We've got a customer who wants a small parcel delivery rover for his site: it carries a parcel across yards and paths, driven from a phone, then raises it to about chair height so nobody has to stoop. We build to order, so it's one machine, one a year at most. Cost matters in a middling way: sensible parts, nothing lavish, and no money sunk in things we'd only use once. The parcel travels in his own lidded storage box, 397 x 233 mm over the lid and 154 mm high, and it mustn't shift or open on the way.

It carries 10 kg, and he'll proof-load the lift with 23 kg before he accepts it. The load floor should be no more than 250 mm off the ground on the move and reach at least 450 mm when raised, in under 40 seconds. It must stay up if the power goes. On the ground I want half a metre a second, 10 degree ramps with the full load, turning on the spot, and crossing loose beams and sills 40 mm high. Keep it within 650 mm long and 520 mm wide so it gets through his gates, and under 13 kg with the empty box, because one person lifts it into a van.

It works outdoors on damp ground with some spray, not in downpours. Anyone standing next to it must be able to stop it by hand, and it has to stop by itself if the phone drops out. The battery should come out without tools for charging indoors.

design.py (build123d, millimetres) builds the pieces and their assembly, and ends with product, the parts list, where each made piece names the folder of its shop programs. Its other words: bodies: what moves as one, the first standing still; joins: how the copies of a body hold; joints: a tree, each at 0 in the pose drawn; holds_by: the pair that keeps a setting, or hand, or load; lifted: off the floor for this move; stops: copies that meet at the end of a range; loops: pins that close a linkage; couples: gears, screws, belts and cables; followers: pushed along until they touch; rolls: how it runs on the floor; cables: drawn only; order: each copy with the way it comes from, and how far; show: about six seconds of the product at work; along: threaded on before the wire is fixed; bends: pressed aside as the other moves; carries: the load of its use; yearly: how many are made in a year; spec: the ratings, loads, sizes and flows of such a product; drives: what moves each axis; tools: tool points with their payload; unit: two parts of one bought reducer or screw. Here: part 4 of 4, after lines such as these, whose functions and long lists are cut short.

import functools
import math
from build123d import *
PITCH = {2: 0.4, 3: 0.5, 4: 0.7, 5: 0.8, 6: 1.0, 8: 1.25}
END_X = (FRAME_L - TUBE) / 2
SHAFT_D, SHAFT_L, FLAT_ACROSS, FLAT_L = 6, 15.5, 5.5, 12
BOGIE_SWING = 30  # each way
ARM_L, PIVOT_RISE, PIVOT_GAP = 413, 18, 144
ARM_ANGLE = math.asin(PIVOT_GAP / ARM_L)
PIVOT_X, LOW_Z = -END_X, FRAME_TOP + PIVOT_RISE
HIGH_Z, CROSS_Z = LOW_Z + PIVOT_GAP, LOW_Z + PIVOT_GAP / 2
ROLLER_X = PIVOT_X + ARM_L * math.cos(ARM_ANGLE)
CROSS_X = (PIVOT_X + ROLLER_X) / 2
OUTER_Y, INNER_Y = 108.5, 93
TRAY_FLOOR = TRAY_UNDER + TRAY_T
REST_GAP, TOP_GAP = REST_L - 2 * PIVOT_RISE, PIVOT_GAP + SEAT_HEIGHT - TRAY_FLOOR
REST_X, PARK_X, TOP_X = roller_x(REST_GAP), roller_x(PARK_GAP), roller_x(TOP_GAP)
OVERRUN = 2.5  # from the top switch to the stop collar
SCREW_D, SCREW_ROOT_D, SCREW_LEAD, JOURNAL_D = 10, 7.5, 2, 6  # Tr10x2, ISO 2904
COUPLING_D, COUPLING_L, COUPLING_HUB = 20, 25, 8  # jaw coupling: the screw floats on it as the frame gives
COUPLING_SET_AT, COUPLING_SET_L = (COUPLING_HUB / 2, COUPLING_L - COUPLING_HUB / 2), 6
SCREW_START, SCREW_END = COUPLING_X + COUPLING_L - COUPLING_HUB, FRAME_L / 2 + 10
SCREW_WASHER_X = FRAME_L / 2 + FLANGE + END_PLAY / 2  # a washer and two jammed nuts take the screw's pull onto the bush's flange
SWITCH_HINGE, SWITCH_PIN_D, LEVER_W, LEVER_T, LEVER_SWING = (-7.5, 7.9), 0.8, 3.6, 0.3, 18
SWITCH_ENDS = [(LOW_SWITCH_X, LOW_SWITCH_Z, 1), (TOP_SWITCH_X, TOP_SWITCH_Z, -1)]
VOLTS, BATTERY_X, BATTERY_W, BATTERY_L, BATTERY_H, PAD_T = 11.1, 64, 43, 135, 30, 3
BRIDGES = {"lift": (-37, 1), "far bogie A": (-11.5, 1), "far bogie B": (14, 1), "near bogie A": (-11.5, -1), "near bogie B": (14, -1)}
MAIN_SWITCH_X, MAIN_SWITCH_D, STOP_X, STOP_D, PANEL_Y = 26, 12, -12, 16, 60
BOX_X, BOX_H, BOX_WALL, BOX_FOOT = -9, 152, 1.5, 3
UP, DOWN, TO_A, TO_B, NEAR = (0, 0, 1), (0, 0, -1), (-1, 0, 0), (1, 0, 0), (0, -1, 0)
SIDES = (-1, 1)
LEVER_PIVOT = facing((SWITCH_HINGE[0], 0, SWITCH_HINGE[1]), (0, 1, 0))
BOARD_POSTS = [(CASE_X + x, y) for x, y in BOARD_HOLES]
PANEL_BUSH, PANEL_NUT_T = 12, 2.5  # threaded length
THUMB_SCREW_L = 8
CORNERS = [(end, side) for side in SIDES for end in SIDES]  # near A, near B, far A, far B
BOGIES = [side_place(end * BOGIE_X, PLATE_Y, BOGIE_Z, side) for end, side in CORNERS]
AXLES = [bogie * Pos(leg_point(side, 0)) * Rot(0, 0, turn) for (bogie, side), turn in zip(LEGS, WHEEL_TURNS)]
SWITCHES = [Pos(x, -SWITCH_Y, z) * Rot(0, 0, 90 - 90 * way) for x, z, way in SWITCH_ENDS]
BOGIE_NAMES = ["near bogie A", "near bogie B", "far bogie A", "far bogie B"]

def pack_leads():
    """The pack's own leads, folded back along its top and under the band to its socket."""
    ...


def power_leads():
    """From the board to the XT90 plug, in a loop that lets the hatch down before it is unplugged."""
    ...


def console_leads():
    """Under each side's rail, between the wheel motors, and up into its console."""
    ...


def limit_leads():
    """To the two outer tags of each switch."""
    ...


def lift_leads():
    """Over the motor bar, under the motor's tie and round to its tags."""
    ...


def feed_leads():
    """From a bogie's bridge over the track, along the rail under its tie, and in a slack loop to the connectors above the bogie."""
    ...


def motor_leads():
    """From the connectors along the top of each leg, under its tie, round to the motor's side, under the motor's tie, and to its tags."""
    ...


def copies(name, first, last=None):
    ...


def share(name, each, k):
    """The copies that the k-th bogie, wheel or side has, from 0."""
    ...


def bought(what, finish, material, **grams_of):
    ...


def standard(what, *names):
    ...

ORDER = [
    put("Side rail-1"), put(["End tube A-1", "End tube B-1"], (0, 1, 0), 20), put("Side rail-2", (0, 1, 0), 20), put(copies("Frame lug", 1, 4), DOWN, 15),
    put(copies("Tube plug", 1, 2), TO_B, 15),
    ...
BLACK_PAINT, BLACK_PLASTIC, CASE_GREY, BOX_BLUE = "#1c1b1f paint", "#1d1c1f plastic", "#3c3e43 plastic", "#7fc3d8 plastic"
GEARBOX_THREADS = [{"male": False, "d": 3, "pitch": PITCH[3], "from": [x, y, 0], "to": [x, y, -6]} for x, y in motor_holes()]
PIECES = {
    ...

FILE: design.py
    **bought("storage box 9 litres", BOX_BLUE, "PP", Parcel_box=340), **bought("lid of the storage box", BOX_BLUE, "PP", Parcel_lid=145),
    **bought("lashing strap 25 mm with cam buckle, cut, looped, box-stitched and punched", "#1b1719 fabric", "fabric", Short_strap=9, Long_strap=12),
    **bought("lashing strap 25 mm with cam buckle, cut, looped, box-stitched and punched", "chrome", "zinc", Buckle=35),
    **standard("ISO2338 4x8", "Hanger dowel", "Block dowel"), **standard("ISO2338 4x10", "Bearing block dowel"), **standard("ISO2338 6x30", "Pivot pin"),
    **standard("STANDOFF M3x6", "Board standoff"), **standard("CLINCH M4", "Hatch nut"), "Case insert": {"bought": "INSERT M3x6", "finish": "brass"},
    **standard("ISO4026 M8x6", "Pin screw, thread lock"), **standard("ISO4035 M6", "Jam nut, thread lock"), **standard("ISO7380 M3x6", "Board screw, thread lock"),
    **standard("ISO4762 M2x10", "Limit switch screw"), **standard("ISO4762 M2x6", "Carrier screw, thread lock"),
    **standard("ISO4762 M3x8", "Wheel motor screw, thread lock"), **standard("ISO4762 M3x12", "Lift motor screw, thread lock"),
    **standard("ISO4762 M4x20", "Cap screw, thread lock"), **standard("ISO4762 M4x22", "Block screw, thread lock"),
    **standard("ISO4762 M5x22", "Bearing block screw, thread lock"), **standard("ISO10642 M4x20", "Cross bar bolt", "Motor plate screw, thread lock"),
    **standard("ISO4026 M4x4", "Hub set screw, thread lock"), **standard("ISO4026 M4x6", "Coupling set screw, thread lock"),
    **standard("ISO7380 M3x8", "Case screw, nylon patch", "Lead nut screw, thread lock"), **standard("ISO7380 M3x10", "Upper track bolt"),
    **standard("ISO7380 M4x8", "Tray block screw, thread lock"), **standard("ISO7380 M4x10", "Pan screw, thread lock", "Box stop bolt"),
    **standard("ISO7380 M4x22", "Track bolt A"), **standard("ISO7380 M4x25", "Track bolt B"),
    **standard("ISO7380 M5x12", "Roller screw, thread lock"), **standard("ISO7380 M5x16", "Strap bolt"),
    **standard("ISO7380 M5x25", "Hanger screw, thread lock"), **standard("ISO7380 M5x30", "Console screw"),
    **standard("ISO7380 M5x40", "Centre screw, thread lock", "Roller bolt"),
    **standard("ISO7380 M6x16", "Wheel screw, thread lock", "Rest leg screw, thread lock"), **standard("ISO7380 M8x85", "Bogie bolt"),
    **standard("ISO10511 M3", "Upper track nut"), **standard("ISO10511 M4", "Frame nut", "Box stop nut"),
    **standard("ISO7040 M5", "Roller nut", "Strap nut", "Nameplate nut"), **standard("ISO7040 M8", "Bogie nut"),
    **standard("ISO7089 M4", "Cap washer"), **standard("ISO7089 M5", "Strap washer", "Nameplate washer"),
    **standard("ISO7089 M6", "Wheel washer", "Lead screw washer"), **standard("ISO7089 M8", "Bogie washer"),
}
PIECES["Wheel gearbox"]["threads"] = PIECES["Lift gearbox"]["threads"] = GEARBOX_THREADS
PIECES["Coupling"]["threads"] = [{"male": False, "d": 4, "pitch": PITCH[4], "from": [0, COUPLING_D / 2, z], "to": [0, SHAFT_D / 2 - 0.5, z]}
                                 for z in COUPLING_SET_AT]
PIECES["Lead screw"]["threads"] = [{"male": True, "d": JOURNAL_D, "pitch": PITCH[6], "from": [0, 0, SCREW_WASHER_X], "to": [0, 0, SCREW_END]}]
PIECES["Hatch screw, nylon patch"]["threads"] = [{"male": True, "d": 4, "pitch": PITCH[4], "from": [0, 0, 0], "to": [0, 0, -THUMB_SCREW_L]}]
for name, d, pitch in (("Main switch", MAIN_SWITCH_D, 0.75), ("Stop button", STOP_D, 1)):
    PIECES[name]["threads"] = [{"male": True, "d": d, "pitch": pitch, "from": [0, 0, -PANEL_BUSH], "to": [0, 0, 0]}]
    PIECES[f"{name} nut"]["threads"] = [{"male": False, "d": d, "pitch": pitch, "from": [0, 0, 0], "to": [0, 0, PANEL_NUT_T]}]
PIECES["Parcel box"]["prop"] = PIECES["Parcel lid"]["prop"] = True
for name in ("Leg tie", "Rail tie", "Motor tie"):
    PIECES[name]["flexible"] = True

BOGIE_PIECES = {"Bogie hub": 1, "Bogie bush": 2, "Bogie plate": 1, "Bogie cap": 1, "Cap washer": 2, "Cap screw, thread lock": 2, "Wheel gearbox": 2, "Wheel motor": 2,
                "Wheel motor screw, thread lock": 8, "Leg tie": 2, "Motor tie": 2, "Bullet plug": 1, "Bullet socket": 1, "Sleeved connector": 1}
WHEEL_PIECES = {"Wheel motor shaft": 1, "Wheel hub": 1, "Hub set screw, thread lock": 2, "Rim": 1, "Tyre": 1, "Tyre foam": 1, "Wheel washer": 1, "Wheel screw, thread lock": 1}
TRAY_PIECES = {"Tray": 1, "Upper track": 2, "Upper track bolt": 4, "Upper track nut": 4, "Tray block screw, thread lock": 4,
               "Rest leg A": 2, "Rest leg B": 2, "Rest leg screw, thread lock": 4, "Rest buffer": 4, "Strap anchor": 2,
               "Box stop": 2, "Box stop bolt": 4, "Box stop nut": 4,
               "Parcel box": 1, "Parcel lid": 1, "Short strap": 1, "Long strap": 1, "Buckle": 1, "Strap bolt": 2, "Strap washer": 2, "Strap nut": 2}
OUTER_ARMS = ["near outer arm", "far outer arm"]
ROLLERS = [("near lower roller", "carriage", "Near track-1"), ("far lower roller", "carriage", "Far track-1"),
           ("near upper roller", OUTER_ARMS[0], "Upper track-1"), ("far upper roller", OUTER_ARMS[1], "Upper track-2")]
ROLLER_AT = [[ROLLER_X, s * y, z] for y, z in ((OUTER_Y, LOW_Z), (INNER_Y, HIGH_Z)) for s in SIDES]
LEVERS = ["bottom switch lever", "top switch lever"]
ACROSS = [0, 1, 0]
LIFT_DOWN, LIFT_PARK, LIFT_SEAT = [round(ROLLER_X - x, 2) for x in (REST_X, PARK_X, TOP_X)]
LIFT_UP = LIFT_SEAT + OVERRUN
TRAY_SWING = [round(math.degrees(math.asin(gap / ARM_L) - ARM_ANGLE)) + s for gap, s in zip((REST_GAP, TOP_GAP), SIDES)]

product = {
    "name": "Eight-wheeled parcel delivery rover with scissor lift",
    "yearly": 1,
    "pieces": PIECES,
    "bodies": {
        "frame": ["Side rail-1"],
        **{body: [c for name, each in BOGIE_PIECES.items() for c in share(name, each, k)] for k, body in enumerate(BOGIE_NAMES)},
        **{f"wheel {w + 1}": [c for name, each in WHEEL_PIECES.items() for c in share(name, each, w)] for w in range(8)},
        **{body: [f"Outer arm-{k + 1}", *share("Eye bush", 2, k), *share("Arm bush", 2, k), f"Pivot sleeve-{k + 3}", f"Pivot washer-{k + 5}",
                  f"Pivot washer-{k + 7}", f"Roller bolt-{k + 1}", f"Roller nut-{k + 1}"] for k, body in enumerate(OUTER_ARMS)},
        "inner arms": [*copies("Inner arm", 1, 2), *copies("Eye bush", 5, 8), *copies("Arm bush", 5, 8), "Centre rod-1", *copies("Pivot sleeve", 1, 2),
                       *copies("Pivot washer", 1, 2), *copies("Centre screw, thread lock", 1, 2)],
        "tray": [c for name, each in TRAY_PIECES.items() for c in share(name, each, 0)]
                + [c for name in ("Pivot block", "Block dowel", "Pivot pin", "Pin screw, thread lock") for c in copies(name, 3, 4)],
        "carriage": ["Drive bar-1", "Lead nut-1", *copies("Lead nut screw, thread lock", 1, 2), *copies("Roller spacer", 1, 2), *copies("Pivot washer", 3, 4),
                     *copies("Roller screw, thread lock", 1, 2)],
        "lead screw": ["Lead screw-1", "Coupling-1", *copies("Coupling set screw, thread lock", 1, 2), "Lift motor shaft-1", "Thrust shaft ring-1",
                       "Lead screw washer-1", *copies("Jam nut, thread lock", 1, 2), "Stop collar-1"],
        **{body: [f"Roller-{k + 1}"] for k, (body, on, track) in enumerate(ROLLERS)},
        **{body: [f"Limit switch lever-{k + 1}"] for k, body in enumerate(LEVERS)},
    },
    "joins": [
        *[[f"End tube {end}-1", f"Side rail-{k}", "weld"] for end in "AB" for k in (1, 2)],  # TIG, ground flush on top
        *[[f"Frame lug-{k + 1}", f"Side rail-{k % 2 + 1}", "weld"] for k in range(4)],
        *[[f"Tube plug-{k}", f"Side rail-{k}", "press"] for k in (1, 2)],
        *[[f"{pin}-{k + 1}", f"Hanger-{k // 2 + 1}", "press"] for pin in ("Stop pin", "Hanger dowel") for k in range(8)],
        *[[f"Block dowel-{k}", f"Pivot block-{k}", "press"] for k in range(1, 5)],
        *[[pin, "Bearing block-1", "press"] for pin in copies("Bearing block dowel", 1, 2) + ["Screw bush-1"]],
        *[[f"Rest buffer-{k + 1}", leg, "glue"] for k, leg in enumerate(copies("Rest leg A", 1, 2) + copies("Rest leg B", 1, 2))],
        *[[f"Bogie bush-{k + 1}", f"Bogie hub-{k // 2 + 1}", "press"] for k in range(8)],
        *[[f"{bush}-{k + 1}", f"{('Outer', 'Inner')[k // 4]} arm-{k // 2 % 2 + 1}", "press"] for bush in ("Eye bush", "Arm bush") for k in range(8)],
        *[[f"Tyre-{w}", f"Rim-{w}", "glue"] for w in range(1, 9)],
        *[[f"Leg tie-{k + 1}", f"Bogie plate-{k // 2 + 1}", "tie"] for k in range(8)],
        *[[f"Motor tie-{k + 1}", motor, "tie"] for k, motor in enumerate(copies("Wheel motor", 1, 8) + ["Lift motor-1"])],
        *[[f"Rail tie-{k + 1}", f"Side rail-{k // 2 + 1}", "tie"] for k in range(4)],
        *[[post, "Pan-1", "press"] for post in copies("Board standoff", 1, len(BOARD_POSTS)) + copies("Hatch nut", 1, 2)],
        *[[pad, "Pan-1", "glue"] for pad in copies("Heat pad", 1, len(BRIDGES)) + ["Case gasket-1"]],
        *[[f"Case insert-{k}", "Case-1", "press"] for k in range(1, 9)],
        ["Stop collar-1", "Lead screw-1", "clamp"], ["Radio module-1", "Controller board-1", "solder"], ["Battery pad-1", "Battery hatch-1", "glue"],
        ["Battery band-1", "Battery-1", "tie"], ["Battery plug-1", "Battery socket-1", "press"],  # by the grip of its contacts; it pulls out by hand
        *[[f"Bullet plug-{k}", f"Bullet socket-{k}", "press"] for k in range(1, 5)],
        ["Parcel box-1", "Tray-1", "rests"], ["Parcel lid-1", "Parcel box-1", "rests"],  # the strap holds both down; the lid's snap bead is left off
    ],
    "joints": [
        *[{"name": body, "type": "hinge", "on": "frame", "moves": body, "at": list(place.position), "axis": ACROSS, "range": [-BOGIE_SWING, BOGIE_SWING],
           "holds_by": "load", "lifted": True} for body, place in zip(BOGIE_NAMES, BOGIES)],
        *[{"name": f"wheel {w + 1}", "type": "hinge", "on": BOGIE_NAMES[w // 2], "moves": f"wheel {w + 1}", "at": list(place.position), "axis": ACROSS}
          for w, place in enumerate(AXLES)],
        {"name": "lift", "type": "slide", "on": "frame", "moves": "carriage", "at": [ROLLER_X, 0, LOW_Z], "axis": TO_A, "range": [LIFT_DOWN, LIFT_UP]},
        {"name": "lead screw", "type": "hinge", "on": "frame", "moves": "lead screw", "at": [END_X, 0, LOW_Z], "axis": TO_B},
        *[{"name": body, "type": "hinge", "on": "frame", "moves": body, "at": [PIVOT_X, s * OUTER_Y, LOW_Z], "axis": [0, -1, 0]} for body, s in zip(OUTER_ARMS, SIDES)],
        {"name": "crossing", "type": "hinge", "on": OUTER_ARMS[0], "moves": "inner arms", "at": [CROSS_X, -OUTER_Y, CROSS_Z], "axis": ACROSS},
        {"name": "tray", "type": "hinge", "on": "inner arms", "moves": "tray", "at": [PIVOT_X, -INNER_Y, HIGH_Z], "axis": [0, -1, 0], "range": TRAY_SWING},
        *[{"name": body, "type": "hinge", "on": on, "moves": body, "at": point, "axis": ACROSS} for (body, on, track), point in zip(ROLLERS, ROLLER_AT)],
        *[{"name": body, "type": "hinge", "on": "frame", "moves": body, "at": list((place * LEVER_PIVOT).position), "axis": [0, way, 0], "range": [0, LEVER_SWING]}
          for body, place, (x, z, way) in zip(LEVERS, SWITCHES, SWITCH_ENDS)],
    ],
    "loops": [
        {"between": ["inner arms", "carriage"], "at": [ROLLER_X, -INNER_Y, LOW_Z], "axis": ACROSS},
        {"between": [OUTER_ARMS[1], "inner arms"], "at": [CROSS_X, OUTER_Y, CROSS_Z], "axis": ACROSS},
    ],
    "followers": [
        {"joint": "tray", "between": ["Upper track-1", "Roller-3"], "toward": -1},  # its weight keeps the tray on its rollers
        *[{"joint": body, "between": [f"Limit switch lever-{k + 1}", "Inner arm-1"], "toward": -1} for k, body in enumerate(LEVERS)],  # by the switch's own spring
    ],
    "couples": [
        # The motor turns the screw and the nut follows; the nut's thread is drawn plain
        {"follows": "lead screw", "drive": "lift", "ratio": 360 / SCREW_LEAD, "between": ["Lead screw-1", "Lead nut-1"], "unit": True},
        *[{"follows": body, "drive": "lift", "between": [f"Roller-{k + 1}", track], "friction": True} for k, (body, on, track) in enumerate(ROLLERS[:2])],
    ],
    "stops": [
        *[{"joint": body, "at": s * BOGIE_SWING, "between": [f"Bogie hub-{k + 1}", f"Stop pin-{2 * k + 1}"]} for k, body in enumerate(BOGIE_NAMES) for s in SIDES],
        {"joint": "lift", "at": LIFT_DOWN, "between": ["Rest leg B-1", "End tube B-1"]},
        {"joint": "lift", "at": LIFT_UP, "between": ["Drive bar-1", "Stop collar-1"]},
        *[{"joint": body, "at": 0, "between": [f"Limit switch lever-{k + 1}", f"Limit switch-{k + 1}"]} for k, body in enumerate(LEVERS)],
    ],
    "bends": [[f"Rest buffer-{k + 1}", f"End tube {'AB'[k // 2]}-1"] for k in range(4)],
    "rolls": {"along": TO_B, "wheels": [[f"wheel {w}", f"Tyre-{w}"] for w in range(1, 9)]},
    "drives": [  # speeds at the pack's 11.1 V
        *[{"joint": f"wheel {w}", "by": [f"Wheel gearbox-{w}", f"Wheel motor shaft-{w}"], "rated": 3.4, "peak": 4, "speed": 610} for w in range(1, 9)],
        {"joint": "lift", "by": ["Lift gearbox-1", "Lift motor shaft-1"], "rated": 2300, "peak": 2700, "speed": 5.5},  # the screw locks itself
    ],
    "tools": [{"on": "Tray-1", "at": [BOX_X, 0, TRAY_FLOOR], "payload_kg": 10}],
    "carries": [{"on": ["Tray-1"], "newtons": 226}],  # the proof load, 23 kg
    # Rails:
    #   11.1 V pack, 36 A at most: battery > XT90 > 4 mm2 pair > J1 on the controller board.
    #   11.1 V near, 15 A, and far, 21 A: each through a blade fuse (20 A, 25 A) and a 30 A stop relay to its VNH5019 bridges (30 A, a 10 A fuse each).
    #   11.1 V control, 0.3 A: 0.75 A resettable fuse > main switch (J2); it feeds the converter and, through both stop buttons, the relays' coils.
    #   5 V, 0.1 A: step-down converter > Arduino Nano and radio module.
    # Loads and inputs:
    #   Each bogie has a bridge with a current sense, and an XT30 plug (J7 to J10). A white pair of 1.5 mm2 (12.6 A) runs to its bullet connectors, and a
    #     red and black pair of 0.75 mm2 (6.3 A) on to each motor. No motor gets more than the 6.3 A of its peak torque, even if it alone is wedged:
    #     above 3.8 V, at which a stalled one draws that much, the bogie is held to 7.4 A, of which a free wheel takes 1.1. A stall is cut after 3 s.
    #   Lift motor: its own bridge (J6), red and black pair of 1.5 mm2. It is held to 6.3 A upward; downward it backs off at 2.2 A, 100 N at a leg.
    #   Limit switches: J4 at the bottom, J5 at the top, twin leads, open when pressed. Each then shorts its own direction's input of the bridge,
    #     whatever the program does, and stays pressed up to the stop behind it.
    #   Stop buttons: J3 far and J11 near, twin leads, in series with each other, with both relays' coils and with their transistor,
    #     so that either cuts all drives; so does half a second
    #     without the radio link.
    #   Each switch's plug fits its own socket only: J2 is a JST XH of three poles, J3 and J11 each an XH of two (the stop buttons may change places), J4 a PH of two, J5 a PH of three. A third pole is empty.
    "cables": pack_leads() + power_leads() + console_leads() + limit_leads() + lift_leads() + feed_leads() + motor_leads(),
    "order": ORDER,
    "show": [
        {"move": {"lift": LIFT_PARK}, "seconds": 1},
        {"move": {"roll": 500}, "seconds": 2},
        {"move": {body: BOGIE_SWING / 2 * end for body, (end, side) in zip(BOGIE_NAMES, CORNERS)}, "seconds": 0.6},
        {"move": {body: 0 for body in BOGIE_NAMES}, "seconds": 0.6},
        {"move": {"lift": LIFT_SEAT}, "seconds": 2.5},
        {"move": {"lift": 0, "roll": 0}, "seconds": 2},
    ],
    "spec": {"grams": 11400, "volts": VOLTS, "size": [576, 461, None], "use": "vehicle, outdoor"},
}
